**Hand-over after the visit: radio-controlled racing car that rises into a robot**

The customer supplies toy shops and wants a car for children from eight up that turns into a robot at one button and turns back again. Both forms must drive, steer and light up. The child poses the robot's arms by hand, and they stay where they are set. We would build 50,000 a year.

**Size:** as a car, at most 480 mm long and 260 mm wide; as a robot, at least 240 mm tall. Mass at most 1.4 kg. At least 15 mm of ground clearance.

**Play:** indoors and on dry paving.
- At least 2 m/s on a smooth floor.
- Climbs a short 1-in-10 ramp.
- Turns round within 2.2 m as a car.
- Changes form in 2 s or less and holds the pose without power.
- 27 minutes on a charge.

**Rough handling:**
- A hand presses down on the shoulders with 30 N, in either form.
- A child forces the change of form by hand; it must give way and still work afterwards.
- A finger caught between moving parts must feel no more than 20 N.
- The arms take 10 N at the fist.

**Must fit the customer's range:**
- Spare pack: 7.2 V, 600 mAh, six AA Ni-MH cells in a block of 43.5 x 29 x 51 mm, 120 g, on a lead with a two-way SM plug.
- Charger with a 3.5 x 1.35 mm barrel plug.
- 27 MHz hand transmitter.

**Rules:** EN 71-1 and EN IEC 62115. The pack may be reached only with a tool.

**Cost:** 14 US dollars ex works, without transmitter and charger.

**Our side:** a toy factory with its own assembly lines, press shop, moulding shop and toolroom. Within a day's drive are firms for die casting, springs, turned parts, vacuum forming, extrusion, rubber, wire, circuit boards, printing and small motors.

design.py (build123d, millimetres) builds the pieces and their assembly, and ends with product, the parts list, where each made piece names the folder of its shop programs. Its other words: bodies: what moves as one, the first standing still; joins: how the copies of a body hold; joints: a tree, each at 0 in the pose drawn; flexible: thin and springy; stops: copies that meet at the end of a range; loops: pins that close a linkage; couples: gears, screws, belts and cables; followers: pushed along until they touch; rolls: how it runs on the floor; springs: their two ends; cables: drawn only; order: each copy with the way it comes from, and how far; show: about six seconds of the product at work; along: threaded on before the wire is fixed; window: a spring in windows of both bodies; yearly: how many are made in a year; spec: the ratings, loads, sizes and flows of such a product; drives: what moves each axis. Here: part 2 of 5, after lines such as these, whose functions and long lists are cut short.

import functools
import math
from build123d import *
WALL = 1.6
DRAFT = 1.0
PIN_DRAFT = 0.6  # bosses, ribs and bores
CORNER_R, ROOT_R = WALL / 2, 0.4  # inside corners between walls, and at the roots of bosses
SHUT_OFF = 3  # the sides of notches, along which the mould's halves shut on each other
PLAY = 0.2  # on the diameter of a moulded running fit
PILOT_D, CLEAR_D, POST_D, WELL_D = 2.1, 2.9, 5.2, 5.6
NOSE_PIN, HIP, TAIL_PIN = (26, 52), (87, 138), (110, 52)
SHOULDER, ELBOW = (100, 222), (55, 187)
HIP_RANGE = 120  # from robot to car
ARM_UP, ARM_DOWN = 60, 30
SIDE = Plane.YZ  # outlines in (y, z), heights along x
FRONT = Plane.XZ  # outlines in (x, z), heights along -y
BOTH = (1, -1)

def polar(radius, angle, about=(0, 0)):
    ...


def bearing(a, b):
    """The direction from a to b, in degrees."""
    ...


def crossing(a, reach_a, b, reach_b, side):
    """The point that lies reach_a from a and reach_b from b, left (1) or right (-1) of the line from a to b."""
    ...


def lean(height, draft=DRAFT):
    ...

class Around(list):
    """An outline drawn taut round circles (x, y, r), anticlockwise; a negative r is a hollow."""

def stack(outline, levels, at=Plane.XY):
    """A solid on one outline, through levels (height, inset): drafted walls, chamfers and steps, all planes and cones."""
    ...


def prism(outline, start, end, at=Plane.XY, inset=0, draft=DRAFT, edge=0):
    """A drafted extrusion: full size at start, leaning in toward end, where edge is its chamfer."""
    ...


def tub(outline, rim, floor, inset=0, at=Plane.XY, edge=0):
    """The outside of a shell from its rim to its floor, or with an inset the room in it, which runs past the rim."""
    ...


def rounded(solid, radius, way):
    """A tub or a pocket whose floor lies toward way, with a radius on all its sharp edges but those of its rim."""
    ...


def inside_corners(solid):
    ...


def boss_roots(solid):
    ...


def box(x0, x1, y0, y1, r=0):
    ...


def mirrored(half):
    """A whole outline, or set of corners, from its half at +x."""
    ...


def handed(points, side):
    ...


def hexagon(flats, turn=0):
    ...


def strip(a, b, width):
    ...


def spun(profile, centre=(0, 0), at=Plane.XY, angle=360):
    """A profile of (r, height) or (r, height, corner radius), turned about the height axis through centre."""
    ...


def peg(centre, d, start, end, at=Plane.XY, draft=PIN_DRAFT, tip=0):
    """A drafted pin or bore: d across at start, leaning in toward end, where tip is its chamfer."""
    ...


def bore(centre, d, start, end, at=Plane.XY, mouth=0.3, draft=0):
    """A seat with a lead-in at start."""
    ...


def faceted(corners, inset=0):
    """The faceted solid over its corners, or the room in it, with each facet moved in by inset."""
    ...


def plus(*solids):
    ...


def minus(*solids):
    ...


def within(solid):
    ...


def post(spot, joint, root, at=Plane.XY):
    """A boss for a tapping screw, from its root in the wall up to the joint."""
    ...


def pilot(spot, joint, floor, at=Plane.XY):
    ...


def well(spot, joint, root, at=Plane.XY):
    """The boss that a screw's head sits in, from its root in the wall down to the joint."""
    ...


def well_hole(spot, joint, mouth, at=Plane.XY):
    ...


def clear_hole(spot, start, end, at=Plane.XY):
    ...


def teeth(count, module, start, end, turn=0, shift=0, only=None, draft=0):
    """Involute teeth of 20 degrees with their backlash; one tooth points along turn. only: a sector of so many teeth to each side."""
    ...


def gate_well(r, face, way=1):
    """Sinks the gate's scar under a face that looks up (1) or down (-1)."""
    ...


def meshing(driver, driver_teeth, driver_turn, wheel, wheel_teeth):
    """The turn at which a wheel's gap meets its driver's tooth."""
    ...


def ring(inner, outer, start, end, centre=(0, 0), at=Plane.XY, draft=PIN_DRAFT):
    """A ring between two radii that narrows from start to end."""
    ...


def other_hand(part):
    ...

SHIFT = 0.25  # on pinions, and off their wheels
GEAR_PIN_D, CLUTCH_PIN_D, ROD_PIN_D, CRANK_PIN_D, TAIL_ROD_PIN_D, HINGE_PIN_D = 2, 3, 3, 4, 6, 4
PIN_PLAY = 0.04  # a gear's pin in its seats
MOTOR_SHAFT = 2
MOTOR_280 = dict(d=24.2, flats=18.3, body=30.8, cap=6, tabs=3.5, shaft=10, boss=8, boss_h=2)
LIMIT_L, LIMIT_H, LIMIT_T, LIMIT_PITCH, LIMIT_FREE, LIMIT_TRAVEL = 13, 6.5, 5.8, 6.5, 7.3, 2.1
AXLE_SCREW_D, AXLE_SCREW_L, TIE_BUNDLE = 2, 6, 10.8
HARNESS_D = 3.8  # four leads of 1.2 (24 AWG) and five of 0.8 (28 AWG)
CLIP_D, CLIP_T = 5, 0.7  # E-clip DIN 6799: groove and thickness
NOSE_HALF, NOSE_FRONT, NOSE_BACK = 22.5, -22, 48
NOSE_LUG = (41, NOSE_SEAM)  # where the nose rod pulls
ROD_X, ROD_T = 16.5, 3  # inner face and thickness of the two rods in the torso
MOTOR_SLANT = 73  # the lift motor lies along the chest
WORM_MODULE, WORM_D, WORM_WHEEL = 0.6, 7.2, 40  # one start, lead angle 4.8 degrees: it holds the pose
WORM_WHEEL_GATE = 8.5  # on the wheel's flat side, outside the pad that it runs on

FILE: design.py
MID_TEETH, OUT_MODULE, OUT_TEETH, OUT_WIDTH = (11, 44), 0.8, (10, 40), 8
WORM_UP, WORM_OUT, LIFT_FACE = 11, 30.5, 22.5  # worm and motor face, up along the motor and out from the hip
WORM_START, WORM_END = 2.4, LIFT_FACE - WORM_UP + 5.4
CASE_HALF, SPINE_HALF, HIP_FLATS, HIP_HUB_R = 16.1, 7, 5, 5.4
MASTER_FLAT, MASTER_ANGLE, BAR_CHAMFER = 2.3, bearing(HIP, TAIL_PIN), 0.8  # one corner of the hip shaft is milled off, so that gear, cranks and hubs go on in one position only
CLUTCH_FACE, CLUTCH_DOGS, CLUTCH_STUB, CLUTCH_NECK = 3.6, 8, 7, (-2.2, 2)
CLUTCH_WEB, CLUTCH_GROOVE = 1.9, (12.35, 13.1)  # the spring is caught between the wheel's web and a clip on the pinion, and loads no wall
LOBE_ANGLE, LOBE_LIFT, LOBE_LEAD, LIMIT_PRESS, LIMIT_X = -60, 1.7, 10, 1.2, 8.6  # each switch rides the lobe's flank and trips 6 degrees before its end of the stroke
LIMIT_ANGLES = {"robot": LOBE_ANGLE - LOBE_LEAD, "car": LOBE_ANGLE + HIP_RANGE + LOBE_LEAD}
STOP_LUG, OVERRUN = 3, 1.5  # the thickness of the hip gear's lug, which meets its stop so many degrees past the robot's pose
NOSE_CRANK, YOKE_CRANK, TAIL_CRANK = (11.9, -85), (7.2, 120), (9.8, 85)  # throw and direction
YOKE_LUG, TAIL_LUG = polar(24.5, 180, SHOULDER), polar(15, 45, TAIL_PIN)
NOSE_CRANK_PIN, YOKE_CRANK_PIN, TAIL_CRANK_PIN = (polar(*crank, HIP) for crank in (NOSE_CRANK, YOKE_CRANK, TAIL_CRANK))
CRANK_X, CRANK_T, CRANK_HUB = ROD_X + ROD_T + 0.3, 4, 7
HUB_OUTLINE, HUB_D, HUB_T, HUB_L, HUB_X, HUB_GATE = Around([(0, 0, 5.4), (15, 0, 3)]), 8.6, 2.6, 8.6, 44, 8  # the hubs between hip shaft and thigh


def geared(up, out, *radius):
    """A place in the lift gearbox."""
    return (*polar(out, MOTOR_SLANT + 90, polar(up, MOTOR_SLANT, HIP)), *radius)


def geared_box(up0, up1, out0, out1):
    return [geared(up0, out0), geared(up1, out0), geared(up1, out1), geared(up0, out1)]


WORM_WHEEL_AT = geared(WORM_UP, WORM_OUT - (WORM_D + WORM_MODULE * WORM_WHEEL) / 2)
CLUTCH_AT = crossing(HIP, OUT_MODULE * sum(OUT_TEETH) / 2, WORM_WHEEL_AT, WORM_MODULE * sum(MID_TEETH) / 2, 1)
CLUTCH_TURN = meshing(HIP, OUT_TEETH[1], 0, CLUTCH_AT, OUT_TEETH[0])
WORM_WHEEL_TURN = meshing(CLUTCH_AT, MID_TEETH[1], CLUTCH_TURN, WORM_WHEEL_AT, MID_TEETH[0])
LIFT_MOTOR = Plane((0, *geared(LIFT_FACE, WORM_OUT)), (1, 0, 0), (0, *polar(-1, MOTOR_SLANT)))
CASE_OUTLINE = Around([(*HIP, 19.2), geared(31, 11, 0), geared(55.5, 11, 0), geared(53.5, 39.4, 2), geared(19, 37.4, 4), (*CLUTCH_AT, 16.2), geared(-21.5, 7, 5)])
SPINE_OUTLINE = Around([geared(50, 11.6, 0), (*SHOULDER, 6), geared(50, 21, 0)])
CASE_SCREWS = [geared(-21.5, 7), geared(42, 15.8), geared(70, 14)]
CASE_EARS, EAR_T = {1: (23, 61, 127), -1: (-23, 68, 168)}, 2.2  # screwed to the torso's front


def limit_place(angle):
    """A limit switch, with its plunger pointing at the hip from that direction."""
    return SIDE.location * Pos(*polar(HIP_HUB_R + 0.2 + LIMIT_FREE, angle, HIP), LIMIT_X) * Rot(0, 0, angle + 90)


def lift_case(side):
    floor = side * (CASE_HALF - WALL)
    ear_x, ear_y, ear_z = CASE_EARS[side]
    with BuildPart() as case:
        plus(tub(CASE_OUTLINE, 0, side * CASE_HALF, at=SIDE), tub(SPINE_OUTLINE, 0, side * SPINE_HALF, at=SIDE))
        minus(rounded(tub(CASE_OUTLINE, 0, side * CASE_HALF, WALL, SIDE), CORNER_R, (side, 0, 0)), tub([geared(57.5, 13.4), geared(79, 9), geared(79, 17), geared(57.5, 18)], 0, side * (SPINE_HALF - WALL), at=SIDE) & prism(SPINE_OUTLINE, 0, side * 9, SIDE, WALL))
        root = floor + side * 0.1
        plus(prism(geared_box(LIFT_FACE - 1.6, LIFT_FACE - 0.2, 24.5, 40.2), 0, root, SIDE, draft=-PIN_DRAFT), prism(geared_box(28, 54, 20, 21.1), 0, root, SIDE, draft=-PIN_DRAFT))  # the motor's cradle
        minus(peg((0, 0), MOTOR_280["boss"] + 0.1, -1, 3, LIFT_MOTOR, 0), prism(geared_box(51.6, 56.4, WORM_OUT - 4.7, WORM_OUT + 4.7), -side, side * 9.5, SIDE, draft=SHUT_OFF))
        for spot, pin, face, end in ((WORM_WHEEL_AT, GEAR_PIN_D, 9.8 if side > 0 else -12, side * 15.1), (CLUTCH_AT, CLUTCH_PIN_D, *((floor, 17.1) if side > 0 else (-11.3, -15.1)))):
            plus(peg(spot, pin + 2.6, face, root, SIDE, -PIN_DRAFT) if end < CASE_HALF else peg(spot, pin + 3, root, end + 1, SIDE))
            minus(bore(spot, pin + PIN_PLAY, face, end, SIDE))
        minus(bore(HIP, 2 * 4.4 + PLAY, floor, side * 17, SIDE), bore(SHOULDER, HINGE_PIN_D + PLAY, side * SPINE_HALF, -side, SIDE, draft=PIN_DRAFT))
        plus(peg(CASE_SCREWS[0], 7.6, 0, root, SIDE, -PIN_DRAFT), prism(geared_box(40.1, 43.9, 12, 20.5), 0, root, SIDE, draft=-PIN_DRAFT), prism(geared_box(68.3, 71.7, 10.4, 17.8), 0, side * (SPINE_HALF - 1), SIDE, draft=-PIN_DRAFT))  # tie the bosses to the walls
        for spot, depth in zip(CASE_SCREWS, (CASE_HALF, CASE_HALF, SPINE_HALF)):
            if side > 0:
                plus(post(spot, 0, depth - 1, SIDE))
                minus(pilot(spot, 0, max(depth - WALL, 8), SIDE))
            else:
                plus(peg(spot, WELL_D + 2.2, 0, 1 - depth, SIDE, -PIN_DRAFT))
                minus(well_hole(spot, 0, -depth - 1, SIDE))
        plus(prism(box(ear_y, ear_y + EAR_T, ear_z - 2.7, ear_z + 4.2), floor, ear_x + side * 3.5, SIDE, draft=PIN_DRAFT))
        minus(prism(Around([(ear_x, ear_z, CLEAR_D / 2), (ear_x + side * 6, ear_z, CLEAR_D / 2 + 0.2)]), -ear_y + 1, -ear_y - 4, FRONT, draft=0))
        if side > 0:
            for angle in LIMIT_ANGLES.values():
                plus(*[limit_place(angle) * peg((s * LIMIT_PITCH / 2, 0), 1.94, LIMIT_T + 0.2, 1.5, draft=0, tip=0.3) for s in BOTH])
            minus(prism(strip(polar(15, 0, HIP), polar(22, 0, HIP), 4), -1, LIMIT_X, SIDE, draft=SHUT_OFF))  # way for the switches' leads, on the side away from the hip gear's teeth
        else:
            behind = bearing(HIP, WORM_WHEEL_AT)
            plus(prism(Around([(*polar(r, behind, WORM_WHEEL_AT), 1.2) for r in (2.6, 5)]), -1.8, root, SIDE, draft=-PIN_DRAFT))  # sets the worm wheel's end play, clear of the hip gear
            at_stop = SIDE.location * Pos(*HIP) * Rot(0, 0, LOBE_ANGLE - OVERRUN)
            plus(*[at_stop * prism(outline, -OUT_WIDTH - 2.8, root, draft=-PIN_DRAFT) for outline in (box(7.5, 18, -STOP_LUG / 2 - 2, -STOP_LUG / 2 - 0.05), box(10, 11.6, -9, -STOP_LUG / 2 - 1))])  # the hard stop that the gear's lug meets
    return case.part


def make_lift_case_left():
    return lift_case(1)


def make_lift_case_right():
    return lift_case(-1)


def make_worm():
    """On the motor's shaft, from its face; a groove lies at the wheel's tooth."""
    lead, r = math.pi * WORM_MODULE, WORM_D / 2
    start, end = WORM_START, WORM_END
    wide = lambda depth: lead / 4 + 0.05 + depth * math.tan(math.radians(20))
    groove = Face(Wire.make_polygon([(r + d, 0, s * wide(d)) for d, s in ((-1.25 * WORM_MODULE, -1), (WORM_MODULE + 0.05, -1), (WORM_MODULE + 0.05, 1), (-1.25 * WORM_MODULE, 1))]))
    turn = Solid.sweep(groove, Wire([Edge.make_helix(lead, lead, r)]), is_frenet=True)
    with BuildPart() as worm:
        plus(spun([(0, start), (r - 0.9, start), (r + WORM_MODULE, start + 2), (r + WORM_MODULE, end - 2), (r - 0.9, end), (0, end)]))
        for k in range(-6, 4):
            minus(Pos(0, 0, LIFT_FACE - WORM_UP + k * lead) * Rot(0, 0, -90) * turn)
        minus(bore((0, 0), MOTOR_SHAFT - 0.04, start, end - WALL))
    return worm.part


def make_worm_wheel():
    with BuildPart() as wheel:
        plus(teeth(WORM_WHEEL, WORM_MODULE, -1.6, 1.6, MOTOR_SLANT + 90 - WORM_WHEEL_TURN), teeth(MID_TEETH[0], WORM_MODULE, 1.6, 9.6, 0, SHIFT))
        minus(peg((0, 0), GEAR_PIN_D + 0.1, 4, -2, draft=-PIN_DRAFT), peg((0, 0), GEAR_PIN_D + 0.1, 4, 10, draft=-PIN_DRAFT), gate_well(WORM_WHEEL_GATE, -1.6, -1))
    return wheel.part


def clutch_dogs(grow=0):
    """Ramped face teeth that ride out of their pockets when the torso is forced."""
    dog = faceted([(r, s * (w + grow), z) for s in BOTH for r in (4.8 - grow, 7.4 + grow) for w, z in ((1.3, CLUTCH_FACE - 0.1), (0.6, CLUTCH_FACE + 0.9 + grow))])
    return [Rot(0, 0, k * 360 / CLUTCH_DOGS) * dog for k in range(CLUTCH_DOGS)]


def make_clutch_pinion():
    with BuildPart() as pinion:
        plus(teeth(OUT_TEETH[0], OUT_MODULE, CLUTCH_NECK[0], CLUTCH_NECK[0] - OUT_WIDTH, 0, SHIFT, draft=0.55), peg((0, 0), 6, CLUTCH_NECK[0] - OUT_WIDTH, -11.1))
        plus(peg((0, 0), 6.2, CLUTCH_NECK[0] - 0.1, CLUTCH_NECK[1], draft=0), peg((0, 0), 16, CLUTCH_NECK[1], CLUTCH_FACE, draft=0), peg((0, 0), CLUTCH_STUB, CLUTCH_FACE, CASE_HALF - WALL - 0.2, draft=0.55, tip=0.3), *clutch_dogs())
        minus(ring(CLIP_D / 2, CLUTCH_STUB, *CLUTCH_GROOVE, draft=0), gate_well(2.4, CASE_HALF - WALL - 0.2))
        minus(peg((0, 0), CLUTCH_PIN_D + 0.1, 0, -12, draft=-PIN_DRAFT), peg((0, 0), CLUTCH_PIN_D + 0.1, 0, 15, draft=-PIN_DRAFT))
    return pinion.part


def make_clutch_wheel():
    with BuildPart() as wheel:
        plus(teeth(MID_TEETH[1], WORM_MODULE, CLUTCH_FACE + 0.05, CLUTCH_FACE + 5.5, 0, -SHIFT))
        minus(peg((0, 0), 21, CLUTCH_FACE + CLUTCH_WEB, 10, draft=-DRAFT), bore((0, 0), CLUTCH_STUB + PLAY, CLUTCH_FACE + 0.05, 10), *clutch_dogs(0.04))
    return wheel.part


CLUTCH_SPRING = dict(wire=0.9, outer=9.4, active_coils=3, free_length=14.5, fitted_length=CLUTCH_GROOVE[1] - CLIP_T - CLUTCH_FACE - CLUTCH_WEB)
# Fitted 6.9 long and 28 N; over the dogs 6.05 long and 31 N, with 920 MPa in its wire; solid at 5.4. The hip slips at 1.4 to 1.7 N m


def make_clutch_spring():
    """Its coils are drawn as one sleeve"""
    return ring(CLUTCH_SPRING["outer"] / 2 - CLUTCH_SPRING["wire"], CLUTCH_SPRING["outer"] / 2, 0, CLUTCH_SPRING["fitted_length"], draft=0)


def hex_bore(flats, start, end, turn=0, master=0):
    """A slip fit on hexagon bar, narrowest in its middle, with a lead-in at each end; master: its first corner is filled down to this radius."""
    corners, middle, way = hexagon(flats + 0.08), (start + end) / 2, math.copysign(0.5, end - start)
    half = (corners[0][0] - master - 0.04) * math.sqrt(3)
    outline = [(master + 0.04, -half), (master + 0.04, half), *corners[1:]] if master else corners
    wide = lean(middle - start, PIN_DRAFT)
    return Rot(0, 0, turn) * stack(outline, [(start, -wide - 0.45), (start + way, -wide), (middle, 0), (end - way, -wide), (end, -wide - 0.45)])


def hip_bore(start, end, turn=MASTER_ANGLE):
    return hex_bore(HIP_FLATS, start, end, turn, MASTER_FLAT)


def make_hip_gear():
    """Its hub carries the cam of both limit switches, and its web the lug of the hard stop."""
    inside = CASE_HALF - WALL - 0.2
    lobe = Around([(0, 0, HIP_HUB_R - 0.2), (*polar(HIP_HUB_R + 0.2 + LOBE_LIFT - 1, LOBE_ANGLE), 1)])
    with BuildPart() as gear:
        plus(teeth(OUT_TEETH[1], OUT_MODULE, -2.3 - OUT_WIDTH, -2.3, 0, -SHIFT))
        minus(ring(HIP_HUB_R - 0.2, 13, -11.2, -7.7, draft=DRAFT), ring(HIP_HUB_R - 0.4, 13, -2, -5.2, draft=DRAFT))
        plus(peg((0, 0), 2 * HIP_HUB_R, -inside, -7, draft=-PIN_DRAFT), peg((0, 0), 2 * HIP_HUB_R - 0.4, inside, -7, draft=-PIN_DRAFT), prism(lobe, LIMIT_X + LIMIT_T / 2 + 1, -7, draft=-0.55))
        plus(peg((0, 0), 8.8, inside, CASE_HALF, draft=0, tip=0.3), peg((0, 0), 8.8, -inside, -CASE_HALF, draft=0, tip=0.3))
        plus(Rot(0, 0, LOBE_ANGLE) * prism(box(4, 13.4, -STOP_LUG / 2, STOP_LUG / 2), 0.2 - inside, -7, draft=-0.55))
        minus(hip_bore(-CASE_HALF - 0.1, CASE_HALF + 0.1))
    return gear.part


def crank(throw, angle, side):
    """On the hip shaft; its pin points inward."""
    pin = polar(throw, angle)
    with BuildPart() as arm:
        plus(prism(Around([(0, 0, 5.6), (*pin, 3.6)]), side * CRANK_X, side * (CRANK_X + CRANK_T), draft=PIN_DRAFT), peg(pin, CRANK_PIN_D, side * CRANK_X, side * ROD_X, draft=0, tip=0.3))
        plus(peg((0, 0), 10.6, side * (CRANK_X + 1), side * (CRANK_X + CRANK_HUB)))
        minus(hip_bore(side * (CRANK_X - 0.1), side * (CRANK_X + CRANK_HUB + 0.1)), peg(pin, 1.8, side * (CRANK_X + CRANK_T + 1), side * CRANK_X))
    return arm.part


def make_nose_crank():
    return crank(*NOSE_CRANK, -1)


def make_yoke_crank():
    return crank(*YOKE_CRANK, 1)


def rod(length, knee, bow, pins, rib=None):
    """A link that bows round the hip shaft near its crank; rib: where the rib against buckling starts, and how short of the far eye it ends."""
    edge = lambda side: [(0, side), (knee, bow + side, 6), (2.5 * knee, side, 6), (length, side)]
    with BuildPart() as link:
        plus(prism(edge(-3) + edge(3)[::-1], 0, ROD_T, draft=0), *[peg((x, 0), d + 3.8, 0, ROD_T, draft=0) for x, d in zip((0, length), pins)])
        if rib:
            plus(prism(box(rib[0], length - rib[1], -1, 1, 0.8), ROD_T - 0.1, ROD_T + 2))
        minus(*[bore((x, 0), d + PLAY, 0, ROD_T + 1) for x, d in zip((0, length), pins)])
    return link.part


def make_nose_rod():
    return rod(math.dist(NOSE_CRANK_PIN, NOSE_LUG), 11, 2, (CRANK_PIN_D, ROD_PIN_D), (36, 28))


def make_yoke_rod():
    return rod(math.dist(YOKE_CRANK_PIN, YOKE_LUG), 8, 3.2, (CRANK_PIN_D, ROD_PIN_D), (21, 24))


def make_tail_rod():
    """It carries a hand's push on the car: a gusset backs its knee, and its rib faces the pack."""
    length = math.dist(TAIL_CRANK_PIN, TAIL_LUG)
    with BuildPart() as link:
        plus(rod(length, 9, 4, (TAIL_ROD_PIN_D, TAIL_ROD_PIN_D)), prism([(-1.6, 4.5), (4.5, 2), (22, 2), (38, 2.9), (8, 11, 8)], 0, ROD_T, draft=0))
        plus(prism(box(40, length - 14, -1, 1, 0.8), 0.1, -2))
    return link.part


def hex_bar(flats, length):
    """With a turned lead-in at each end."""
    end, r = length / 2, flats / 2 + 0.5
    with BuildPart() as bar:
        plus(prism(hexagon(flats), -end, end, draft=0))
        within(spun([(0, -end), (r - BAR_CHAMFER, -end), (r, BAR_CHAMFER - end), (r, end - BAR_CHAMFER), (r - BAR_CHAMFER, end), (0, end)]))
    return bar.part


def make_hip_shaft():
    with BuildPart() as shaft:
        plus(hex_bar(HIP_FLATS, 2 * EAR_OUT))
        minus(prism(box(MASTER_FLAT, HIP_FLATS, -HIP_FLATS, HIP_FLATS), -EAR_OUT - 1, EAR_OUT + 1, draft=0))
    return shaft.part


def make_hip_hub():
    """Takes the shaft's torque on 8 mm of hexagon (24 MPa at 1.7 N m), hands it to the thigh by a lever (4 MPa), and sets the torso's side play; z = 0 is its pocket's floor."""
    with BuildPart() as hub:
        plus(prism(HUB_OUTLINE, -HUB_T, 0, draft=0, edge=0.4), peg((0, 0), HUB_D, -HUB_T, -HUB_L, tip=0.3))
        minus(hip_bore(-HUB_L - 0.1, 0.1, 0))
    return hub.part


def bush(flats, d, length, collar, sleeve=0):
    """Turns with its hexagon bar in a moulded bore; z = 0 is the collar's inner face."""
    with BuildPart() as part:
        plus(peg((0, 0), d, 0, -length - sleeve, tip=0.4), peg((0, 0), d + 2, 0, collar, draft=0))
        minus(hex_bore(flats, -length - sleeve - 0.1, collar + 0.1))
    return part.part


def make_hip_bush():
    """Lies between the torso's two shells, and sets its crank's end play."""
    return bush(HIP_FLATS, HIP_BUSH_D, 3.6, TORSO_HALF - 3.8 - CRANK_X - CRANK_HUB - 0.4)


# ---------------------------------------------------------------- torso and chest
TORSO_HALF, HIP_BUSH_D, YOKE_R = 35, 9, 26
TORSO_FRONT = [(70, 216, 0), (58, 182, 0), (47, 146, 0), (33, 106, 0), (30, 97, 0), (22, 80, 0), (25, 52, 16.3)]
TORSO_BACK = [(26.8, 35.2, 0), (35, 39, 0), (54, 68, 0), (73, 87, 0), (79, 109, 0), (*HIP, 28.5), (90, 175, 0), (97, 194, 0), (102, 216, 0)]
TORSO_OUTLINE = Around(TORSO_BACK + TORSO_FRONT)
TORSO_TOP, TORSO_RAKE = 207, 0.37  # the seam between its shells leans back by this slope
NOTCH = mirrored([(24.5, 10), (24.5, 91), (18.5, 97)])  # between the legs
NOSE_PAD = box(NOSE_HALF - 0.1, 25.4, NOSE_PIN[1] - 4.5, NOSE_PIN[1] + 4.5)  # on each leg; it leaves the nose 0.3 of side play
HUMP = [(45.2, 139), (43.2, 148), (59.6, 203), (65, 205.5), (90, 207), (90, 137)]  # room for the lift motor
SKIRT_FACETS = [(30.6, 30.6, 97.2), (34.7, 30.6, 97.2), (34.6, 28.2, 100.2), (34.6, 35.1, 119), (33, 38.2, 119), (34.7, 38.6, 120), (34.7, 33.6, 106), (30.6, 33.6, 106)]  # runs up to the pad on each flank
TORSO_SCREWS = mirrored([(29.7, 64), (27.5, 106), (27.5, 178)])  # (x, z)
CHEST_SCREWS = [(29, 59, 193), (-29, 59, 193), (0, 30, 121)]
FLANK_SCREWS, FLANK_JOINT = [(43, 101), (29, 74)], 42
CHEST_LAMPS = [(6.5, 150.5), (-6.5, 150.5)]
LAMP_SEAT, LED_SEAT_D = 46.6, 3.08
HARNESS_X, HIP_LAMP, HIP_LAMP_SEAT, HIP_LAMP_TUBE = -28.6, polar(13.9, 180, HIP), 31.7, 38
TORSO_BOARD, TORSO_BOARD_AT, TORSO_BOARD_HOLES = (40, 26), (-2, 50, 112.4), [(-10, -9), (16.3, 9.3)]
TIE_POST, TIE_POST_D, TIE_Y = (-26.2, 117.6), TIE_BUNDLE - HARNESS_D, 67.5  # the harness is tied to this post


def seam(z):
    return 26 + TORSO_RAKE * (z - 35)


def raked(outline, side, inset, draft=DRAFT, past=0):
    """A drafted extrusion along y from the torso's leaning seam, toward the front (-1) or the back (1)."""
    corners = [(v.X, v.Y, v.Z) for v in stack(outline, [(-past, inset - lean(past, draft) * math.copysign(1, draft)), (90, inset + lean(90, draft))]).vertices()]
    return faceted([(x, seam(z) + side * depth, z) for x, z, depth in corners])


def torso_body(side, inset):
    past = 10 * bool(inset)
    body = prism(TORSO_OUTLINE, -40, 40, SIDE, inset, 0) & raked(box(-TORSO_HALF, TORSO_HALF, 20, 230), side, inset, PIN_DRAFT, past)
    if side < 0:
        body += prism(HUMP, -40, 40, SIDE, inset, 0) & raked(box(-19.5, 19.5, 20, 230), side, inset, DRAFT, past)
    return body - raked(NOTCH, side, -inset, -PIN_DRAFT, 1 + past)


def torso_shell(side):
    with BuildPart() as shell:
        plus(torso_body(side, 0))
        minus(torso_body(side, WALL), peg(SHOULDER, 2 * YOKE_R + 2, -50, 50, SIDE, 0), prism([(50, TORSO_TOP - 1), (110, TORSO_TOP + 2), (110, 240), (50, 240)], -50, 50, SIDE, draft=0))
        if side < 0:
            minus(prism([(63, 203), (95, 190), (95, 220), (66, 220)], -17.8, 17.8, SIDE, draft=0))
    return shell.part


def make_torso_front():
    with BuildPart() as front:
        plus(torso_shell(-1))
        inside = torso_body(-1, WALL / 2)
        plus(*[post((x, z), -seam(z) + 1.2, 0, FRONT) & inside for x, z in TORSO_SCREWS])
        plus(*[prism(box(x - 5, x + 5, z - 1.8, z + 1.8), -seam(z) + 1.2, 0, FRONT, draft=-0.55) & inside for x, z in TORSO_SCREWS if z < NOTCH[1][1]])  # across each leg
        plus(*[post((x, z), -y, -30, FRONT) & inside for x, y, z in CASE_EARS.values()])
        plus(*[post((x, z), -y, -y - 10, FRONT) for x, y, z in CHEST_SCREWS], *[peg(p, 6, -LAMP_SEAT, -LAMP_SEAT + 3.4, FRONT, 0) for p in CHEST_LAMPS])
        minus(*[pilot((x, z), -seam(z) + 1.2, -seam(z) + 17, FRONT) for x, z in TORSO_SCREWS], *[pilot((x, z), -y, -y + 10, FRONT) for x, y, z in CASE_EARS.values()])
        minus(*[pilot((x, z), -y, -y - 11, FRONT) for x, y, z in CHEST_SCREWS], *[bore(p, LED_SEAT_D, -LAMP_SEAT, -40, FRONT) for p in CHEST_LAMPS])
        both = inside.fuse(torso_body(1, 0))
        plus(peg(TIE_POST, TIE_POST_D - 0.1, -TIE_Y - 2.5, -30, FRONT, -0.55) & both)
        minus(peg(TIE_POST, TIE_POST_D - 2.4, -TIE_Y - 2.6, -42, FRONT, 0.55))
        x, y, z = TORSO_BOARD_AT
        plus(*[post((x + u, z - v), -y, -20, FRONT) & inside for u, v in TORSO_BOARD_HOLES])
        minus(*[pilot((x + u, z - v), -y, -y + 9, FRONT) for u, v in TORSO_BOARD_HOLES])
        for s in BOTH:
            plus(prism(box(NOSE_PIN[0] - 5, 50, 30, 70), -40, 40, SIDE, draft=0) & raked(handed(NOSE_PAD, s), -1, 0))
            plus(faceted(handed(SKIRT_FACETS, s)))
            plus(prism(box(s * 31.4, s * 34.4, HIP[1] - 4.95, HIP[1] + 4.95), -40, 2.6 - HIP[0], FRONT, draft=0.55) & both)  # a tongue shuts the hip bush in, and holds the hip's lamp
            minus(bore(HIP_LAMP, LED_SEAT_D, s * HIP_LAMP_SEAT, s * 40, SIDE, mouth=0.05))
        minus(peg(NOSE_PIN, HINGE_PIN_D + PLAY, -40, 40, SIDE, 0), peg(HIP, HIP_BUSH_D + PLAY, -40, 40, SIDE, 0))
        for s in BOTH:
            plus(*[post(p, s * FLANK_JOINT, s * (TORSO_HALF - 1), SIDE) for p in FLANK_SCREWS])
            minus(*[pilot(p, s * FLANK_JOINT, s * (TORSO_HALF - 2.2), SIDE) for p in FLANK_SCREWS])
    return front.part


def make_torso_back():
    with BuildPart() as back:
        plus(torso_shell(1))
        inside = torso_body(1, WALL / 2)
        plus(*[well((x, z), -seam(z) + 1.2, -125, FRONT) & inside & torso_body(-1, WALL + 0.2).fuse(torso_body(1, 0)) for x, z in TORSO_SCREWS])
        minus(*[well_hole((x, z), -seam(z) + 1.2, -125, FRONT) for x, z in TORSO_SCREWS])
        fork = Around([(*HIP, (HIP_BUSH_D + PLAY) / 2), (HIP[0] - 40, HIP[1], (HIP_BUSH_D + PLAY) / 2 + lean(40, SHUT_OFF))])  # goes over the hip bush from behind
        for s in BOTH:
            pad = Around([(*HIP, 6.5), (HIP[0] + 30, HIP[1], 7.2), *[(TAIL_CRANK_PIN[0] + y, TAIL_CRANK_PIN[1], r) for y, r in ((30, 5.2), (0, 4.5))] * (s > 0)])
            plus(prism(pad, s * (TORSO_HALF - 4.6), s * (TORSO_HALF - 1), SIDE, draft=0) & faceted([(s * x, y, z) for x, y in ((31.25, 84.5), (30.9, 118), (40, 84.5), (40, 118)) for z in (120, 160)]) & inside)
            minus(prism(fork, s * (TORSO_HALF - 5), s * 40, SIDE, draft=0))
        plus(peg(TAIL_CRANK_PIN, TAIL_ROD_PIN_D, TORSO_HALF - 1, TAIL_ROD_X + ROD_T + 0.2, SIDE, 0, 0.3))
        minus(peg(TAIL_CRANK_PIN, 2.6, TAIL_ROD_X + ROD_T + 1, TORSO_HALF - 1, SIDE))
        minus(prism(box(-5.5, 5.5, 93, 101), -44, -60, FRONT, draft=SHUT_OFF))  # the steering motor is plugged in through this
        minus(prism(box(HARNESS_X - 1.9, HARNESS_X + 2.8, HIP[1] - 30, HIP[1] + 29), -HIP[0] - 4, -125, FRONT, draft=-0.55), prism(box(-ROD_X - ROD_T - 3.3, -ROD_X + 5.3, 81.6, 118.4), -44, -100, FRONT, draft=SHUT_OFF))  # ways for the harness and the nose rod
    return back.part


LENS_LOW, LENS_HIGH, LENS_HALF, LENS_RIB_X = (28, 145), (44.6, 205), 11.3, 6.5
LENS = Plane((0, *LENS_LOW), (1, 0, 0), (0, *polar(1, bearing(LENS_LOW, LENS_HIGH) + 90)))
LENS_L = math.dist(LENS_LOW, LENS_HIGH)
LENS_FEET = [(16, 13.9), (52, 14.6)]  # place and depth
CHEST_SIDES = mirrored([(13, 32, 133), (13, 51, 207), (31, 40, 141), (32, 57.5, 206), (37, 47, 141), (38, 65, 206), (31, 95, 132), (37.9, 95, 140), (38.6, 95, 207.5)])
CHEST_BROW = mirrored([(13, 47.6, 207), (13, 51.4, 222.5), (32, 52.6, 206), (32, 56.4, 221.5), (13, 51.5, 201.5), (32, 58, 200), (21, 55.9, 228.6), (10, 54.3, 230), (32, 61, 226.4), (38.4, 65, 194),
                       (37.8, 67, 223), (39.2, 95, 193), (38.6, 95, 224.5), (21, 95, 230), (10, 95, 231.4)])
CHEST_PLATE = mirrored([(12.2, 45, 205), (12.2, 49.4, 223.4), (13.8, 47, 204), (13.8, 52, 224.8), (14.4, 70, 203), (14.4, 70, 226)])
CHEST_KEEL = mirrored([(12.4, 46, 210), (12.4, *LENS_LOW), (12, 23.4, 121), (12, 23.6, 114), (11, 25.2, 108.6), (14.4, 48, 210), (14.4, 30, 145), (14, 25.4, 120), (13.8, 25.8, 112), (12.6, 28, 106.5),
                       (16, 95, 211.5), (15, 95, 105)])
CHEST_RELIEF = [([(15.5, 178), (24, 178), (24, 199.5), (15.5, 201)], 2.4), ([(25.2, 176), (33, 172), (33, 198), (25.2, 199)], 1.4),
                ([(20, 183), (36.4, 169), (36, 151), (28, 156), (21, 160)], 3.6), ([(14.4, 133.5), (22, 134), (20, 172), (14.4, 170)], 1.8), ([(27, 147), (33.5, 143.4), (33.5, 146), (27, 149.6)], 1.6)]  # outlines in (x, z), and how proud they stand
FANG = [(184, 19.5, 45, 3), (178, 20, 40.5, 4.4), (165, 21.5, 35.5, 6.2), (145, 24, 30, 8), (128, 26, 28.5, 7.4), (116, 27.2, 29.5, 5.4), (109, 27.6, 32.5, 3.4)]  # z, x, crest, half width
GRILLE_BARS, GRILLE_PITCH, GRILLE_X, GRILLE_LOW = 4, 3.2, (15.6, 30.6), 208.6
GRILLE_FRAME, LOUVRES, LOUVRE_PITCH, LOUVRE_LOW = box(14.4, 31.8, 207.3, 221.2, 1.5), 4, 3.7, 183.4


def fang(side, inset=0):
    rows = FANG[1:-1] if inset else FANG
    return Solid.make_loft([Wire([Edge.make_ellipse(20, w - inset, Plane((side * x, y + 20 + inset, z), (0, 1, 0), (0, 0, 1)))]) for z, x, y, w in rows])


def yoke_sweep():
    """What the neck, the jaw and the ribbed blocks sweep as the yoke turns."""
    return spun([(0, -50), (32, -50), (32, -32.6), (38.5, -30), (43.5, -20), (45.6, -6), (45.6, 6), (43.5, 20), (38.5, 30), (32, 32.6), (32, 50), (0, 50)], SHOULDER, SIDE)


def make_chest_cover():
    sides, brow, plate, keel = (faceted(c) for c in (CHEST_SIDES, CHEST_BROW, CHEST_PLATE, CHEST_KEEL))
    stamp = lambda outline, inset=0: prism(outline, -60, -20, FRONT, inset, 0.55)
    pocket = lambda outline: prism(outline, -20, -75, FRONT, draft=0)
    with BuildPart() as chest:
        plus(sides, brow, plate, keel)
        for s in BOTH:
            for outline, proud in CHEST_RELIEF:
                plus(stamp(handed(outline, s)) & Pos(0, -proud, 0) * sides)
            plus(fang(s), *[stamp(handed(outline, s)) & Pos(0, -proud, 0) * brow for outline, proud in ((box(19.6, 22.4, 223, 228.4), 1), (GRILLE_FRAME, 0.7))])
            minus(pocket(handed([(29, 171), (34, 167), (33.8, 156), (29, 160)], s)) - Pos(0, -1.2, 0) * sides)
            minus(*[pocket(handed([(17.5, z), (22.3, z + 3), (22.3, z + 4.4), (17.5, z + 1.4)], s)) - Pos(0, -1.6, 0) * sides for z in (LOUVRE_LOW + k * LOUVRE_PITCH for k in range(LOUVRES))])
            minus(*[peg((s * 9, z), 1.6, -15, -60, FRONT, 0) - Pos(0, 0.6, 0) * body for z, body in ((221, plate), (121, keel))])
        minus(*[faceted(c, WALL) for c in (CHEST_SIDES, CHEST_BROW, CHEST_KEEL)], *[fang(s, WALL) for s in BOTH])
        minus(*[stamp(handed(CHEST_RELIEF[2][0], s), WALL) & Pos(0, -1.2, 0) * faceted(CHEST_SIDES, WALL) for s in BOTH])
        minus(*[pocket(handed(box(*GRILLE_X, z, z + 1.7, 0.7), s)) for s in BOTH for z in (GRILLE_LOW + k * GRILLE_PITCH for k in range(GRILLE_BARS))])
        solid = faceted(CHEST_SIDES, WALL / 2) + faceted(CHEST_KEEL, WALL / 2)
        plus(*[well((x, z), -y, -10, FRONT) & solid for x, y, z in CHEST_SCREWS])
        minus(prism(TORSO_OUTLINE, -50, 50, SIDE, -0.05, 0), yoke_sweep(), prism(box(70, 130, 60, 260), -50, 50, SIDE, draft=0))
        minus(*[well_hole((x, z), -y, -10, FRONT) for x, y, z in CHEST_SCREWS], pocket(box(-LENS_HALF, LENS_HALF, LENS_LOW[1] + 0.5, LENS_HIGH[1] - 0.5, 1)) - LENS * prism(box(-20, 20, -20, 80), -2.5, -40, draft=0))
    return chest.part


def lens_ribs(grow, start, end):
    return [prism(box(s * LENS_RIB_X - 1.3 - grow, s * LENS_RIB_X + 1.3 + grow, 4 - grow, LENS_L - 3.5 + grow, 1.2), start, end, draft=2 * (not grow), edge=0.7 * (not grow)) for s in BOTH]


def make_chest_mask():
    """z = 0 is the chest's face."""
    with BuildPart() as mask:
        plus(prism(box(-LENS_HALF + 0.2, LENS_HALF - 0.2, 1.2, LENS_L - 0.65, 1), -1.8, 0, draft=0, edge=0.4), prism(box(-LENS_HALF - 0.5, LENS_HALF + 0.5, 1.2, LENS_L - 0.65, 1), -2.9, -1.8, draft=0))
        minus(*lens_ribs(0.1, -4, 1))
        chamfer([edge for wire in mask.faces().sort_by(Axis.Z)[0].inner_wires() for edge in wire.edges()], ROOT_R)  # clears the roots of the lens's ribs
    return mask.part


def make_chest_lens():
    with BuildPart() as lens:
        plus(prism(box(-LENS_HALF, LENS_HALF, 1.2, LENS_L - 0.65, 1), -4.4, -2.95, draft=0), *lens_ribs(0, -3, 0.6))
        fillet(inside_corners(lens.part), 0.6)
        plus(*[peg((0, y), 3, -4, -depth) for y, depth in LENS_FEET])  # feet on the torso's front
    return lens.part


# ---------------------------------------------------------------- flanks with the hip rings
FLANK_X, DISC_X, DISC_R, RING_R = 47.6, 49.2, 27, 15.5
FLANK_OUTLINE = Around([*TORSO_BACK[:5], (*HIP, 28.5), (69, 160, 13), *TORSO_FRONT[2:]])
TAIL_ROD_X, EAR_IN, EAR_OUT = TORSO_HALF + 0.6, TORSO_HALF + 4, 43.8


@functools.cache
def make_flank_left():
    with BuildPart() as flank:
        plus(tub(FLANK_OUTLINE, TORSO_HALF + 0.1, FLANK_X, at=SIDE, edge=1.2), prism(Around([(HIP[0] - 0.5, HIP[1], DISC_R - 0.5), (HIP[0], HIP[1], DISC_R - 0.3)]), FLANK_X - 2, DISC_X, SIDE, edge=1.2))
        plus(prism([(21.1, 80), (29, 98), (33, 98), (25.6, 80)], TORSO_HALF + 0.1, FLANK_X - 3, SIDE), prism([(10, 59), (20.5, 81), (25, 81), (14, 59)], TORSO_HALF + 0.1, FLANK_X - 2.2, SIDE))
        plus(prism([(27.6, 99), (34.6, 119), (40, 119), (33, 99)], TORSO_HALF + 0.1, FLANK_X - 1.6, SIDE, edge=0.8))
        plus(prism([(21.6, 86), (26.2, 100.2), (31, 100.2), (25.6, 84)], TORSO_HALF + 0.1, FLANK_X - 6, SIDE, edge=0.4))  # tab under the hip's skirt
        minus(prism([(11, 64.5), (14.6, 66.8), (20.8, 79.6), (18, 81.4)], TORSO_HALF + 2.5, FLANK_X - 2, SIDE, draft=-DRAFT))  # sunk panel on the shin
        plus(prism([(35, 93), (39, 110), (52, 114), (68, 102), (63, 84), (50, 86)], FLANK_X - 0.5, FLANK_X + 0.8, SIDE, edge=0.6))
        minus(tub(FLANK_OUTLINE, TORSO_HALF + 0.1, FLANK_X, WALL, SIDE, edge=1.2))
        minus(prism([polar(12, -120, HIP), polar(45, -104, HIP), polar(50, -30, HIP), polar(50, 40, HIP), polar(45, 88, HIP), polar(14, 100, HIP)], TORSO_HALF - 1, FLANK_X - WALL, SIDE))  # the thigh swings here
        plus(*[well(p, FLANK_JOINT, FLANK_X - 1, SIDE) for p in FLANK_SCREWS], peg(NOSE_PIN, 4, 37.8, FLANK_X - 1, SIDE, -PIN_DRAFT))
        plus(peg(HIP_LAMP, 4.8, HIP_LAMP_TUBE, FLANK_X - 1, SIDE, -PIN_DRAFT))  # leads the lamp's light to the lens
        minus(*[well_hole(p, FLANK_JOINT, FLANK_X + 2, SIDE) for p in FLANK_SCREWS], peg(HIP_LAMP, 2.8, HIP_LAMP_TUBE - 0.1, FLANK_X, SIDE, -PIN_DRAFT))
        minus(bore(HIP, 2 * RING_R, DISC_X, FLANK_X - 0.6, SIDE), peg(HIP, 22, 44, 50, SIDE, 0), ring(RING_R + 3, RING_R + 4.4, DISC_X + 0.1, DISC_X - 0.7, HIP, SIDE, 10))
    return flank.part


def make_flank_right():
    return other_hand(make_flank_left())


def make_hip_lens():
    """Glued into its flank; z = 0 is its seat."""
    return spun([(0, 0), (RING_R - 0.08, 0), (RING_R - 0.08, 2), (RING_R - 1, 2.7), (RING_R - 3.5, 2.7), (RING_R - 4.5, 1.5), (8, 1.5), (7, 2.6), (0, 2.6)])

# ---------------------------------------------------------------- shoulder yoke and head
YOKE_HALF, YOKE_TOP, COLLAR_R, COLLAR_X, NECK_R = 44, 244.5, 20.2, 50, 33
BARREL_R, BARREL_IN, BARREL_OUT, BARREL_FLANGE = 18, 39, 63, 20.6
BARREL_RIB, FLANGE_FACE = (BARREL_IN - 1.55, BARREL_IN - 0.25), BARREL_IN + 1.7  # the rib backs the flange, which squeezes its O-ring by a fifth
YOKE_SCREWS = [(s * 34.4, SHOULDER[0] + t * 20.5) for s in BOTH for t in BOTH]  # under the ribbed blocks
BLOCK_X, BLOCK_HALF, BLOCK_SCREW_Y, BLOCK_JOINT = 38.5, 5.2, 99, 255
HEAD_SCREWS = [(21.5, 100), (-21.5, 100)]
PACK_SCREWS, PACK_JOINT = [(7, 233), (-7, 233)], 132  # (x, z)
HEAD_WINDOW, YOKE_TIE = box(-6.5, 6.5, 88.5, 97.5, 2), (-22.6, 100, 217)  # the head's lead is plugged in through the one, and tied to a post at the other


def yoke_body(side, inset):
    """The drum above (1) or below (-1) the shoulder axis, with the neck swelling out of its front."""
    sy, sz = SHOULDER
    neck = spun([(0, -36), (YOKE_R - 3.2 - inset, -36), (NECK_R + 11 - inset, 0, 68), (YOKE_R - 3.2 - inset, 36), (0, 36)], SHOULDER, SIDE)
    neck &= prism(box(-40, 40, 50, sy - 4), sz - 3.4 + inset, 260, draft=0)
    drum = peg(SHOULDER, 2 * (YOKE_R - inset), -60, 60, SIDE, 0) + neck
    return drum & tub(box(-YOKE_HALF, YOKE_HALF, 50, 140), sz, YOKE_TOP if side > 0 else sz - 40, inset)


def yoke_half(side):
    sy, sz = SHOULDER
    rib = lambda x0, x1, y0, y1: prism(box(x0, x1, y0, y1), sz, sz + side * 30, draft=-0.55) & yoke_body(side, WALL / 2)
    with BuildPart() as half:
        plus(yoke_body(side, 0), peg(SHOULDER, 2 * COLLAR_R, -COLLAR_X, COLLAR_X, SIDE, 0) & prism(box(-COLLAR_X, COLLAR_X, 50, 140), sz, sz + side * 40))
        if side > 0:
            plus(*[peg(SHOULDER, 2 * YOKE_R, -60, 60, SIDE, 0) & prism(box(s * 33.5, s * (YOKE_HALF - 0.4), 80, 120), YOKE_TOP - 0.5, 250) for s in BOTH])
        minus(yoke_body(side, WALL))
        plus(*[rib(s * BARREL_RIB[0], s * BARREL_RIB[1], 60, 130) for s in BOTH], *[rib(s * (SPINE_HALF + 0.5), s * (SPINE_HALF + 2.3), sy - 6, 130) for s in BOTH])
        plus(rib(ROD_X - 3.5, ROD_X - 0.4, 60, YOKE_LUG[0] + 3.6), rib(ROD_X + ROD_T + 0.4, ROD_X + ROD_T + 3.5, 60, YOKE_LUG[0] + 3.6))
        minus(*[peg(SHOULDER, 2 * BARREL_R + 0.4, s * (YOKE_HALF - 3), s * 60, SIDE, 0) for s in BOTH], peg(SHOULDER, 2 * BARREL_R - 3, -BARREL_IN, BARREL_IN, SIDE, 0) - prism(box(-30, 30, 50, 140), 180, 260, draft=0))
        minus(peg(SHOULDER, HINGE_PIN_D + 0.05, -11, 11, SIDE, 0), peg(YOKE_LUG, ROD_PIN_D + 0.05, ROD_X - (2.6 if side > 0 else 5), ROD_X + ROD_T + 2.6, SIDE, 0))
    return half.part


def make_yoke_upper():
    sy, sz = SHOULDER
    with BuildPart() as yoke:
        plus(yoke_half(1))
        inside = yoke_body(1, WALL / 2)
        plus(*[well(p, sz, 260) & inside & prism(box(-BARREL_IN + 0.3, BARREL_IN - 0.3, 50, 140), 200, 270, draft=0) for p in YOKE_SCREWS])
        for s in BOTH:
            plus(*[prism(box(s * x, s * 11.6, sy - 1.4, sy + 1.4), z, YOKE_TOP - 1, draft=-PIN_DRAFT) for x, z in ((10.3, sz - 1.5), (9, sz + 2.2))])  # shuts the shoulder pin in
            plus(*[prism(box(s * (BARREL_IN - 0.5), s * (YOKE_HALF - 1), sy + t * (BARREL_FLANGE + 0.3), sy + t * 27), sz, 240, draft=-PIN_DRAFT) & inside for t in BOTH])  # the arms' stops
            plus(post((s * BLOCK_X, BLOCK_SCREW_Y), BLOCK_JOINT, YOKE_TOP))
            minus(pilot((s * BLOCK_X, BLOCK_SCREW_Y), BLOCK_JOINT, YOKE_TOP + 0.5))
        plus(*[post(p, -PACK_JOINT, -110, FRONT) - yoke_body(1, WALL / 2) for p in PACK_SCREWS])
        minus(*[well_hole(p, sz, 260) for p in YOKE_SCREWS], *[clear_hole(p, 240, 250) for p in HEAD_SCREWS], prism(HEAD_WINDOW, 236, 250, draft=-DRAFT))
        minus(*[pilot(p, -PACK_JOINT, -PACK_JOINT + 7.4, FRONT) for p in PACK_SCREWS])
    return yoke.part


def make_yoke_lower():
    sy, sz = SHOULDER
    with BuildPart() as yoke:
        plus(yoke_half(-1))
        plus(*[(post((x, y), sz, 190) + prism(box(x, math.copysign(BARREL_IN - 0.8, x), y - 1.9, y + 1.9), sz, 190, draft=-0.55)) & yoke_body(-1, WALL / 2) for x, y in YOKE_SCREWS])
        minus(*[pilot(p, sz, sz - 9) for p in YOKE_SCREWS])
        minus(prism(box(-SPINE_HALF - 0.5, SPINE_HALF + 0.5, 73.5, sy + 7), sz + 1, 190, draft=0.55), prism(box(ROD_X - 0.5, ROD_X + ROD_T + 0.5, 60, 88), sz + 1, 190, draft=0.55))  # ways for spine and rod
        x, y, z = YOKE_TIE
        minus(prism(box(x - 2.5, x + 2.5, 77.5, 93), sz - 6, 190, draft=-0.55))  # way for the head's lead and its plug
        plus(ring(TIE_BUNDLE / 2 - 1.9, TIE_BUNDLE / 2 - 0.4, 196, z + 2.5, (x, y), draft=0.55) & yoke_body(-1, WALL / 2))
    return yoke.part


BLOCK_RIBS = 8


def block_outline(ribbed):
    low, high = (75, 240), (85, 258)
    steps = [(low[0] + (high[0] - low[0]) * (k + a) / BLOCK_RIBS, low[1] + (high[1] - low[1]) * (k + b) / BLOCK_RIBS) for k in range(BLOCK_RIBS) for a, b in ((0, 0), (0.04, 0.96))]
    return [(72.6, 224), (73, 234), *(steps if ribbed else [(low[0] + 1.2, low[1])]), high, (92, 262), (106, 264), (112, 262), (125, 251), (126, 224)]


def make_ribbed_block():
    """Its middle lies at x = 0."""
    body = lambda inset: prism(block_outline(not inset), -9, 9, SIDE, inset, 0) & prism(box(-BLOCK_HALF, BLOCK_HALF, 50, 140), 220, 264.4, inset=inset * 0.85 - 0.4, draft=PIN_DRAFT, edge=1.6)
    with BuildPart() as block:
        plus(body(0))
        minus(body(WALL), prism(box(-9, 9, 50, 140), 215, 229, draft=0), peg(SHOULDER, 2 * YOKE_R + 0.2, -9, 9, SIDE, 0))
        plus(well((0, BLOCK_SCREW_Y), BLOCK_JOINT, 270) & body(WALL / 2))
        minus(well_hole((0, BLOCK_SCREW_Y), BLOCK_JOINT, 270))
    return block.part


HEAD_PLAN = [(0, 57, 45), (31.5, 76, 2), (28, 124, 3), (-28, 124, 3), (-31.5, 76, 2)]
HEAD_LOW, HEAD_CROWN, VISOR_HALF = YOKE_TOP + WALL, (88, 266), 24.5
TOP_LENS_X, TOP_LENS_HALF, TOP_LENS_Y = 10.5, 4, (73, 112)
LAMP_BOARD, LAMP_LEDS, LAMP_HOLES, BOARD_T = (32, 28), (13, 10), [(0, 8), (0, -8)], 1.2
HEAD_BOARD = (0, 93, 253)
TUBE_AT, TUBE_D, TUBE_END = (20, 256), 12.6, 149
EAR_PLAN = [(28.1, 81), (30.7, 81), (29.5, 98), (28.1, 98)]
VISOR_CENTRE, VISOR_R = (0, 103.5), 38


def dome(inset):
    """The head's crown: R110 along, R42 across."""
    y, z = HEAD_CROWN
    arc = Edge.make_three_point_arc(*[(x, 0, 68 + math.sqrt((42 - inset) ** 2 - x * x)) for x in (-34, 0, 34)])
    section = Wire([arc, *Wire.make_polygon([arc @ 1, (34, 0, 70), (-34, 0, 70), arc @ 0], close=False).edges()])
    return Solid.make_loft([Pos(0, y, z - 110) * Rot(tilt, 0, 0) * section for tilt in range(-28, 29, 14)])


def top_lens_bars(grow=0):
    return [prism(box(s * TOP_LENS_X - TOP_LENS_HALF - grow, s * TOP_LENS_X + TOP_LENS_HALF + grow, TOP_LENS_Y[0] - grow, TOP_LENS_Y[1] + grow, 2 + grow), 255, 275, draft=1.5) for s in BOTH]


def make_head():
    x, z = TUBE_AT
    fairing = lambda s, inset: prism(Around([(s * x, z, TUBE_D / 2), *[(s * x + t * (TUBE_D / 2 + 0.2), HEAD_LOW + 2 - 3 * inset, 0) for t in (-1, 1)]]), -123 + inset, -104, FRONT, inset, 8) & prism(box(-40, 40, 90, 122.9 - inset), HEAD_LOW, 270).fuse(prism(box(-40, 40, 90, 122.9 - inset), HEAD_LOW, 235, draft=0))
    with BuildPart() as head:
        plus(prism(HEAD_PLAN, HEAD_LOW, 270) & dome(0))
        plus(*[fairing(s, 0) for s in BOTH])  # the jet tubes start here
        plus(*[prism(handed(EAR_PLAN, s), HEAD_LOW + 1, 270) & dome(-1.8) for s in BOTH])
        minus(tub(HEAD_PLAN, HEAD_LOW, 275, WALL) & dome(WALL))
        minus(*[fairing(s, WALL) for s in BOTH])
        minus(prism(mirrored([(28.9, 50), (28.9, 79.8)]), HEAD_LOW - 1, 270, draft=SHUT_OFF) & dome(WALL + 0.6), *top_lens_bars(0.15))
        plus(*[post(p, YOKE_TOP, 270) & dome(WALL / 2) for p in HEAD_SCREWS])
        minus(*[pilot(p, YOKE_TOP, 256.5) for p in HEAD_SCREWS], *[prism(box(s * 26, s * 27.6, 79, 94, 0.7), 245, 270, draft=0) - dome(0.7) for s in BOTH])
    return head.part


def make_top_lens():
    front, back = TOP_LENS_Y
    ends = prism([(front - 1, 250), (front - 1, 263.5), (front + 6, 269.4, 12), (back - 10, 270, 30), (back + 1, 263), (back + 1, 250)], -20, 20, SIDE, draft=0)
    with BuildPart() as lens:
        plus(*[bar & dome(-3.4) & ends for bar in top_lens_bars()], prism(box(-16, 16, front + 7, back + 2, 2), 250, 270, draft=0) & dome(WALL + 0.1))
        minus(dome(WALL + 1.4), *[prism(box(s * TOP_LENS_X - 2.4, s * TOP_LENS_X + 2.4, front + 8, back - 6, 0.8), 255, 275, draft=2) & dome(-1.4) for s in BOTH])
        plus(*[peg((s * 8, back - 1.5), 2.6, HEAD_LOW + 0.1, 270, draft=-PIN_DRAFT) & dome(WALL + 0.8) for s in BOTH])  # feet on the jaw
        plus(*[peg((s * TOP_LENS_X, front + 3.4), 2.6, HEAD_LOW + 0.1, 270, draft=-PIN_DRAFT) & dome(WALL + 0.8) for s in BOTH])
    return lens.part


def visor_band(outer, inner, low, high):
    """A bulging band round the head's front, between two insets from the visor's face."""
    face = lambda inset: [(VISOR_R - 3.4 - inset, low), (VISOR_R + 1.2 - inset, 254.5, 14), (VISOR_R - 4.6 - inset, high)]
    return Pos(*VISOR_CENTRE) * Rot(0, 0, -140) * spun(face(outer) + face(inner)[::-1], angle=100)


def make_visor():
    with BuildPart() as visor:
        plus(visor_band(0, WALL, HEAD_LOW + 0.1, 265) & prism(mirrored([(16, HEAD_LOW - 1), (VISOR_HALF + 0.4, 252.6), (VISOR_HALF, 270)]), -50, -85, FRONT, draft=0) & dome(WALL + 0.7))
    return visor.part


def make_jaw():
    """The head's floor, with the lip and tooth under the visor."""
    lip = mirrored([(17, YOKE_TOP), (VISOR_HALF + 2.4, 252), (VISOR_HALF + 0.4, 254.4), (15.5, 248.2), (2.2, 248.2), (1.5, 250.6)])
    with BuildPart() as jaw:
        plus(prism(mirrored([(0, 63, 36), (17, 69.5), (17.4, 74.6), (28, 84, 3), (27.5, 123.5, 3)]), YOKE_TOP, HEAD_LOW, draft=0))
        front = spun([(0, YOKE_TOP), (VISOR_R + 0.6, YOKE_TOP), (VISOR_R + 1.2, 247), (VISOR_R + 0.9, 256), (0, 256)], VISOR_CENTRE)
        behind = spun([(0, HEAD_LOW - 0.5), (VISOR_R - 3.3, HEAD_LOW - 0.5), (VISOR_R - 3.2, HEAD_LOW + 0.1), (VISOR_R - 0.15, 251.5), (VISOR_R + 0.4, 257), (0, 257)], VISOR_CENTRE)
        plus((front - behind) & prism(lip, -50, -85, FRONT, draft=0) & dome(WALL + 0.7))
        plus(*[peg(polar(VISOR_R - 6.1, a, VISOR_CENTRE), 2, HEAD_LOW - 0.1, HEAD_LOW + 3) for a in (-90, -64, -116)])  # behind the visor
        spots = [(HEAD_BOARD[0] + x, HEAD_BOARD[1] + y) for x, y in LAMP_HOLES]
        plus(*[post(p, HEAD_BOARD[2], HEAD_LOW - 0.1) for p in spots])
        minus(*[pilot(p, HEAD_BOARD[2], YOKE_TOP + 1) for p in spots], *[peg(p, POST_D + 0.3, 240, 250, draft=0) for p in HEAD_SCREWS], prism(HEAD_WINDOW, 240, 250, draft=0))
    return jaw.part


PACK_OUTLINE = mirrored([(19, 214, 5), (27, 230, 6), (27, 256, 3)])


def make_back_pack():
    """Behind the head, with two jet tubes."""
    with BuildPart() as pack:
        tubes = [(s * TUBE_AT[0], TUBE_AT[1]) for s in BOTH]
        plus(tub(PACK_OUTLINE, -118, -137, 0, FRONT, edge=3), *[peg(p, TUBE_D, -117, -TUBE_END, FRONT, 2, tip=0.8) for p in tubes])
        minus(prism(box(100, 124.4, 200, 270), -50, 50, SIDE, draft=0))
        fillet(inside_corners(pack.part), 0.6)
        minus(rounded(tub(PACK_OUTLINE, -118, -137, WALL, FRONT, edge=3), CORNER_R, (0, 1, 0)))
        minus(*[peg(p, TUBE_D - 2 * WALL, -117, 3 + WALL - TUBE_END, FRONT, 2) for p in tubes], *[peg(p, 7, -TUBE_END - 0.1, 3 - TUBE_END, FRONT, 3) for p in tubes])
        plus(*[well(p, -PACK_JOINT, -136, FRONT) for p in PACK_SCREWS])
        fillet(boss_roots(pack.part), CORNER_R)
        minus(*[well_hole(p, -PACK_JOINT, -138, FRONT) for p in PACK_SCREWS], peg(SHOULDER, 2 * YOKE_R + 0.3, -50, 50, SIDE, 0))
    return pack.part


# ---------------------------------------------------------------- arms, drawn at +x
ARM_MID, ARM_HALF, TONGUE_HALF, TONGUE_R, ELBOW_R = 75, 12, 7, 11, 14.5
ARM_ANGLE = bearing(SHOULDER, ELBOW)
ELBOW_STOP = 28  # half the angle of the tongue's neck, which the forearm's rim meets
ELBOW_RING, ELBOW_CORD, ELBOW_GAP, ELBOW_RIBS = 15, 2.5, 2, 6  # the O-ring, and the room in which it is squeezed by a fifth
FORE_IN, FORE_OUT, FORE_SCREW = 63.5, 87.5, (0, 188)
GUARD_X, GUARD_SCREWS = 96, [(31, 187), (13, 187)]
ARMOUR_TILT, ARMOUR_JOINT, ARMOUR_HOLES = 22, 95.2, [(8.5, -6), (9, 7)]
ARMOUR = Pos(0, *SHOULDER) * Rot(ARMOUR_TILT, 0, 0)  # it comes down over the upper arm along its own z
ARMOUR_SCREWS = [polar(math.hypot(*p), bearing((0, 0), p) + ARMOUR_TILT, SHOULDER) for p in ARMOUR_HOLES]


def on_arm(along, behind, *radius):
    """A place on the upper arm, from the shoulder."""
    return (*polar(behind, ARM_ANGLE + 90, polar(along, ARM_ANGLE, SHOULDER)), *radius)


BARREL_KEYS, KEY_D = [on_arm(-8.5, 1.5), on_arm(11, 1.5)], 5  # carry the arm's torque
BARREL_SCREWS, UPPER_SCREWS = [on_arm(1, 8), on_arm(1, -5.5)], [on_arm(24, 5.6), on_arm(33, -1.4)]
UPPER_OUTLINE = [on_arm(-15, -11, 7), on_arm(29.5, -11), on_arm(29.5, -9), on_arm(40.5, -8.5), on_arm(41.5, 0), on_arm(40.5, 9), on_arm(31, 13), on_arm(20, 13), on_arm(19, 14.5), on_arm(-15, 14.5, 11)]
NECK_ANGLE = bearing(ELBOW, SHOULDER)
TONGUE_NECK = [[(*polar(r, NECK_ANGLE + s * ELBOW_STOP, ELBOW), 0) for r in (TONGUE_R + 0.4, 16.5)] for s in (-1, 1)]
TONGUE_OUTLINE = Around([(*ELBOW, TONGUE_R), *TONGUE_NECK[0], on_arm(36, 7.5, 0), on_arm(36, -7.5, 0), *TONGUE_NECK[1][::-1]])


def make_barrel():
    """Its flange turns in the yoke against an O-ring; the wide tab on it meets the yoke's stops."""
    tab = [(BARREL_R, BARREL_IN), (24.1, BARREL_IN), (24.1, BARREL_IN + 2.7), (BARREL_FLANGE + 0.2, BARREL_IN + 2.7), (BARREL_FLANGE + 0.1, FLANGE_FACE), (BARREL_R, FLANGE_FACE)]
    with BuildPart() as barrel:
        plus(peg(SHOULDER, 2 * BARREL_R, FLANGE_FACE, BARREL_OUT, SIDE, PIN_DRAFT, 1), peg(SHOULDER, 2 * BARREL_FLANGE, BARREL_IN, FLANGE_FACE, SIDE, 0))
        plus(SIDE * (Pos(*SHOULDER) * Rot(0, 0, 180 + ARM_UP) * spun(tab, angle=180 - ARM_UP - ARM_DOWN)))
        minus(peg(SHOULDER, 2 * (BARREL_R - WALL), BARREL_IN - 1, BARREL_OUT - WALL, SIDE, PIN_DRAFT, 0.5))
        plus(*[peg(p, POST_D + 0.2, BARREL_OUT - 1, BARREL_OUT - 8.5, SIDE) for p in BARREL_SCREWS], *[peg(p, KEY_D, BARREL_OUT, BARREL_OUT + WALL, SIDE, tip=0.3) for p in BARREL_KEYS])
        minus(*[pilot(p, BARREL_OUT, BARREL_OUT - 9, SIDE) for p in BARREL_SCREWS])
    return barrel.part


def make_barrel_right():
    return other_hand(make_barrel())


@functools.cache
def upper_arm(side):
    """The outer (1) or inner (-1) half."""
    body = lambda inset: tub(UPPER_OUTLINE, ARM_MID, ARM_MID + side * ARM_HALF, inset, SIDE, 1.8) + tub(TONGUE_OUTLINE, ARM_MID, ARM_MID + side * TONGUE_HALF, inset, SIDE)
    with BuildPart() as half:
        plus(body(0))
        minus(body(WALL))
        plus(peg(ELBOW, 8.4, ARM_MID, ARM_MID + side * (TONGUE_HALF - 1), SIDE, -PIN_DRAFT))
        minus(peg(ELBOW, 5.75, ARM_MID - side, ARM_MID + side * 8, SIDE, -PIN_DRAFT))
        if side > 0:
            plus(*[post(p, ARM_MID, ARM_MID + ARM_HALF - 1, SIDE) for p in UPPER_SCREWS], *[post(p, ARMOUR_JOINT, ARM_MID + ARM_HALF - 1, SIDE) for p in ARMOUR_SCREWS])
            minus(*[pilot(p, ARM_MID, ARM_MID + ARM_HALF - WALL, SIDE) for p in UPPER_SCREWS], *[pilot(p, ARMOUR_JOINT, ARM_MID + ARM_HALF, SIDE) for p in ARMOUR_SCREWS])
        else:
            plus(*[well(p, ARM_MID, ARM_MID - ARM_HALF + 1, SIDE) for p in UPPER_SCREWS])
            minus(*[well_hole(p, ARM_MID, 60, SIDE) for p in UPPER_SCREWS], *[clear_hole(p, 62, 66, SIDE) for p in BARREL_SCREWS], *[peg(p, KEY_D + PLAY, 62, 66, SIDE, 0) for p in BARREL_KEYS])
    return half.part


FORE_OUTLINE = Around([(*ELBOW, ELBOW_R), (42, 200, 0), (30, 201.5, 0), (-4, 201, 0), (-4.5, 199, 0), (-10, 198.5, 0), (-10, 174.5, 0), (-4.5, 174, 0), (-4, 172.5, 0), (30, 172, 0), (42, 174, 0)])
FINGERS, FIST_LOW, FIST_HIGH, FIST_END = 4, 173.5, 196.5, -27
FIST_OUTLINE = [(-6, FIST_LOW + 2), (-14, FIST_LOW), (FIST_END + 3, FIST_LOW), (FIST_END, FIST_LOW + 3), (FIST_END, FIST_HIGH - 2), (FIST_END + 3, FIST_HIGH), (-14, FIST_HIGH + 1.5), (-6, FIST_HIGH)]
THUMB_OUTLINE = [(-8, 188), (-22, 187), (-25.5, 190), (-25, 196), (-18, 199), (-8, 197)]
CUFF = box(-7.6, -3.6, 176.8, 196.4)
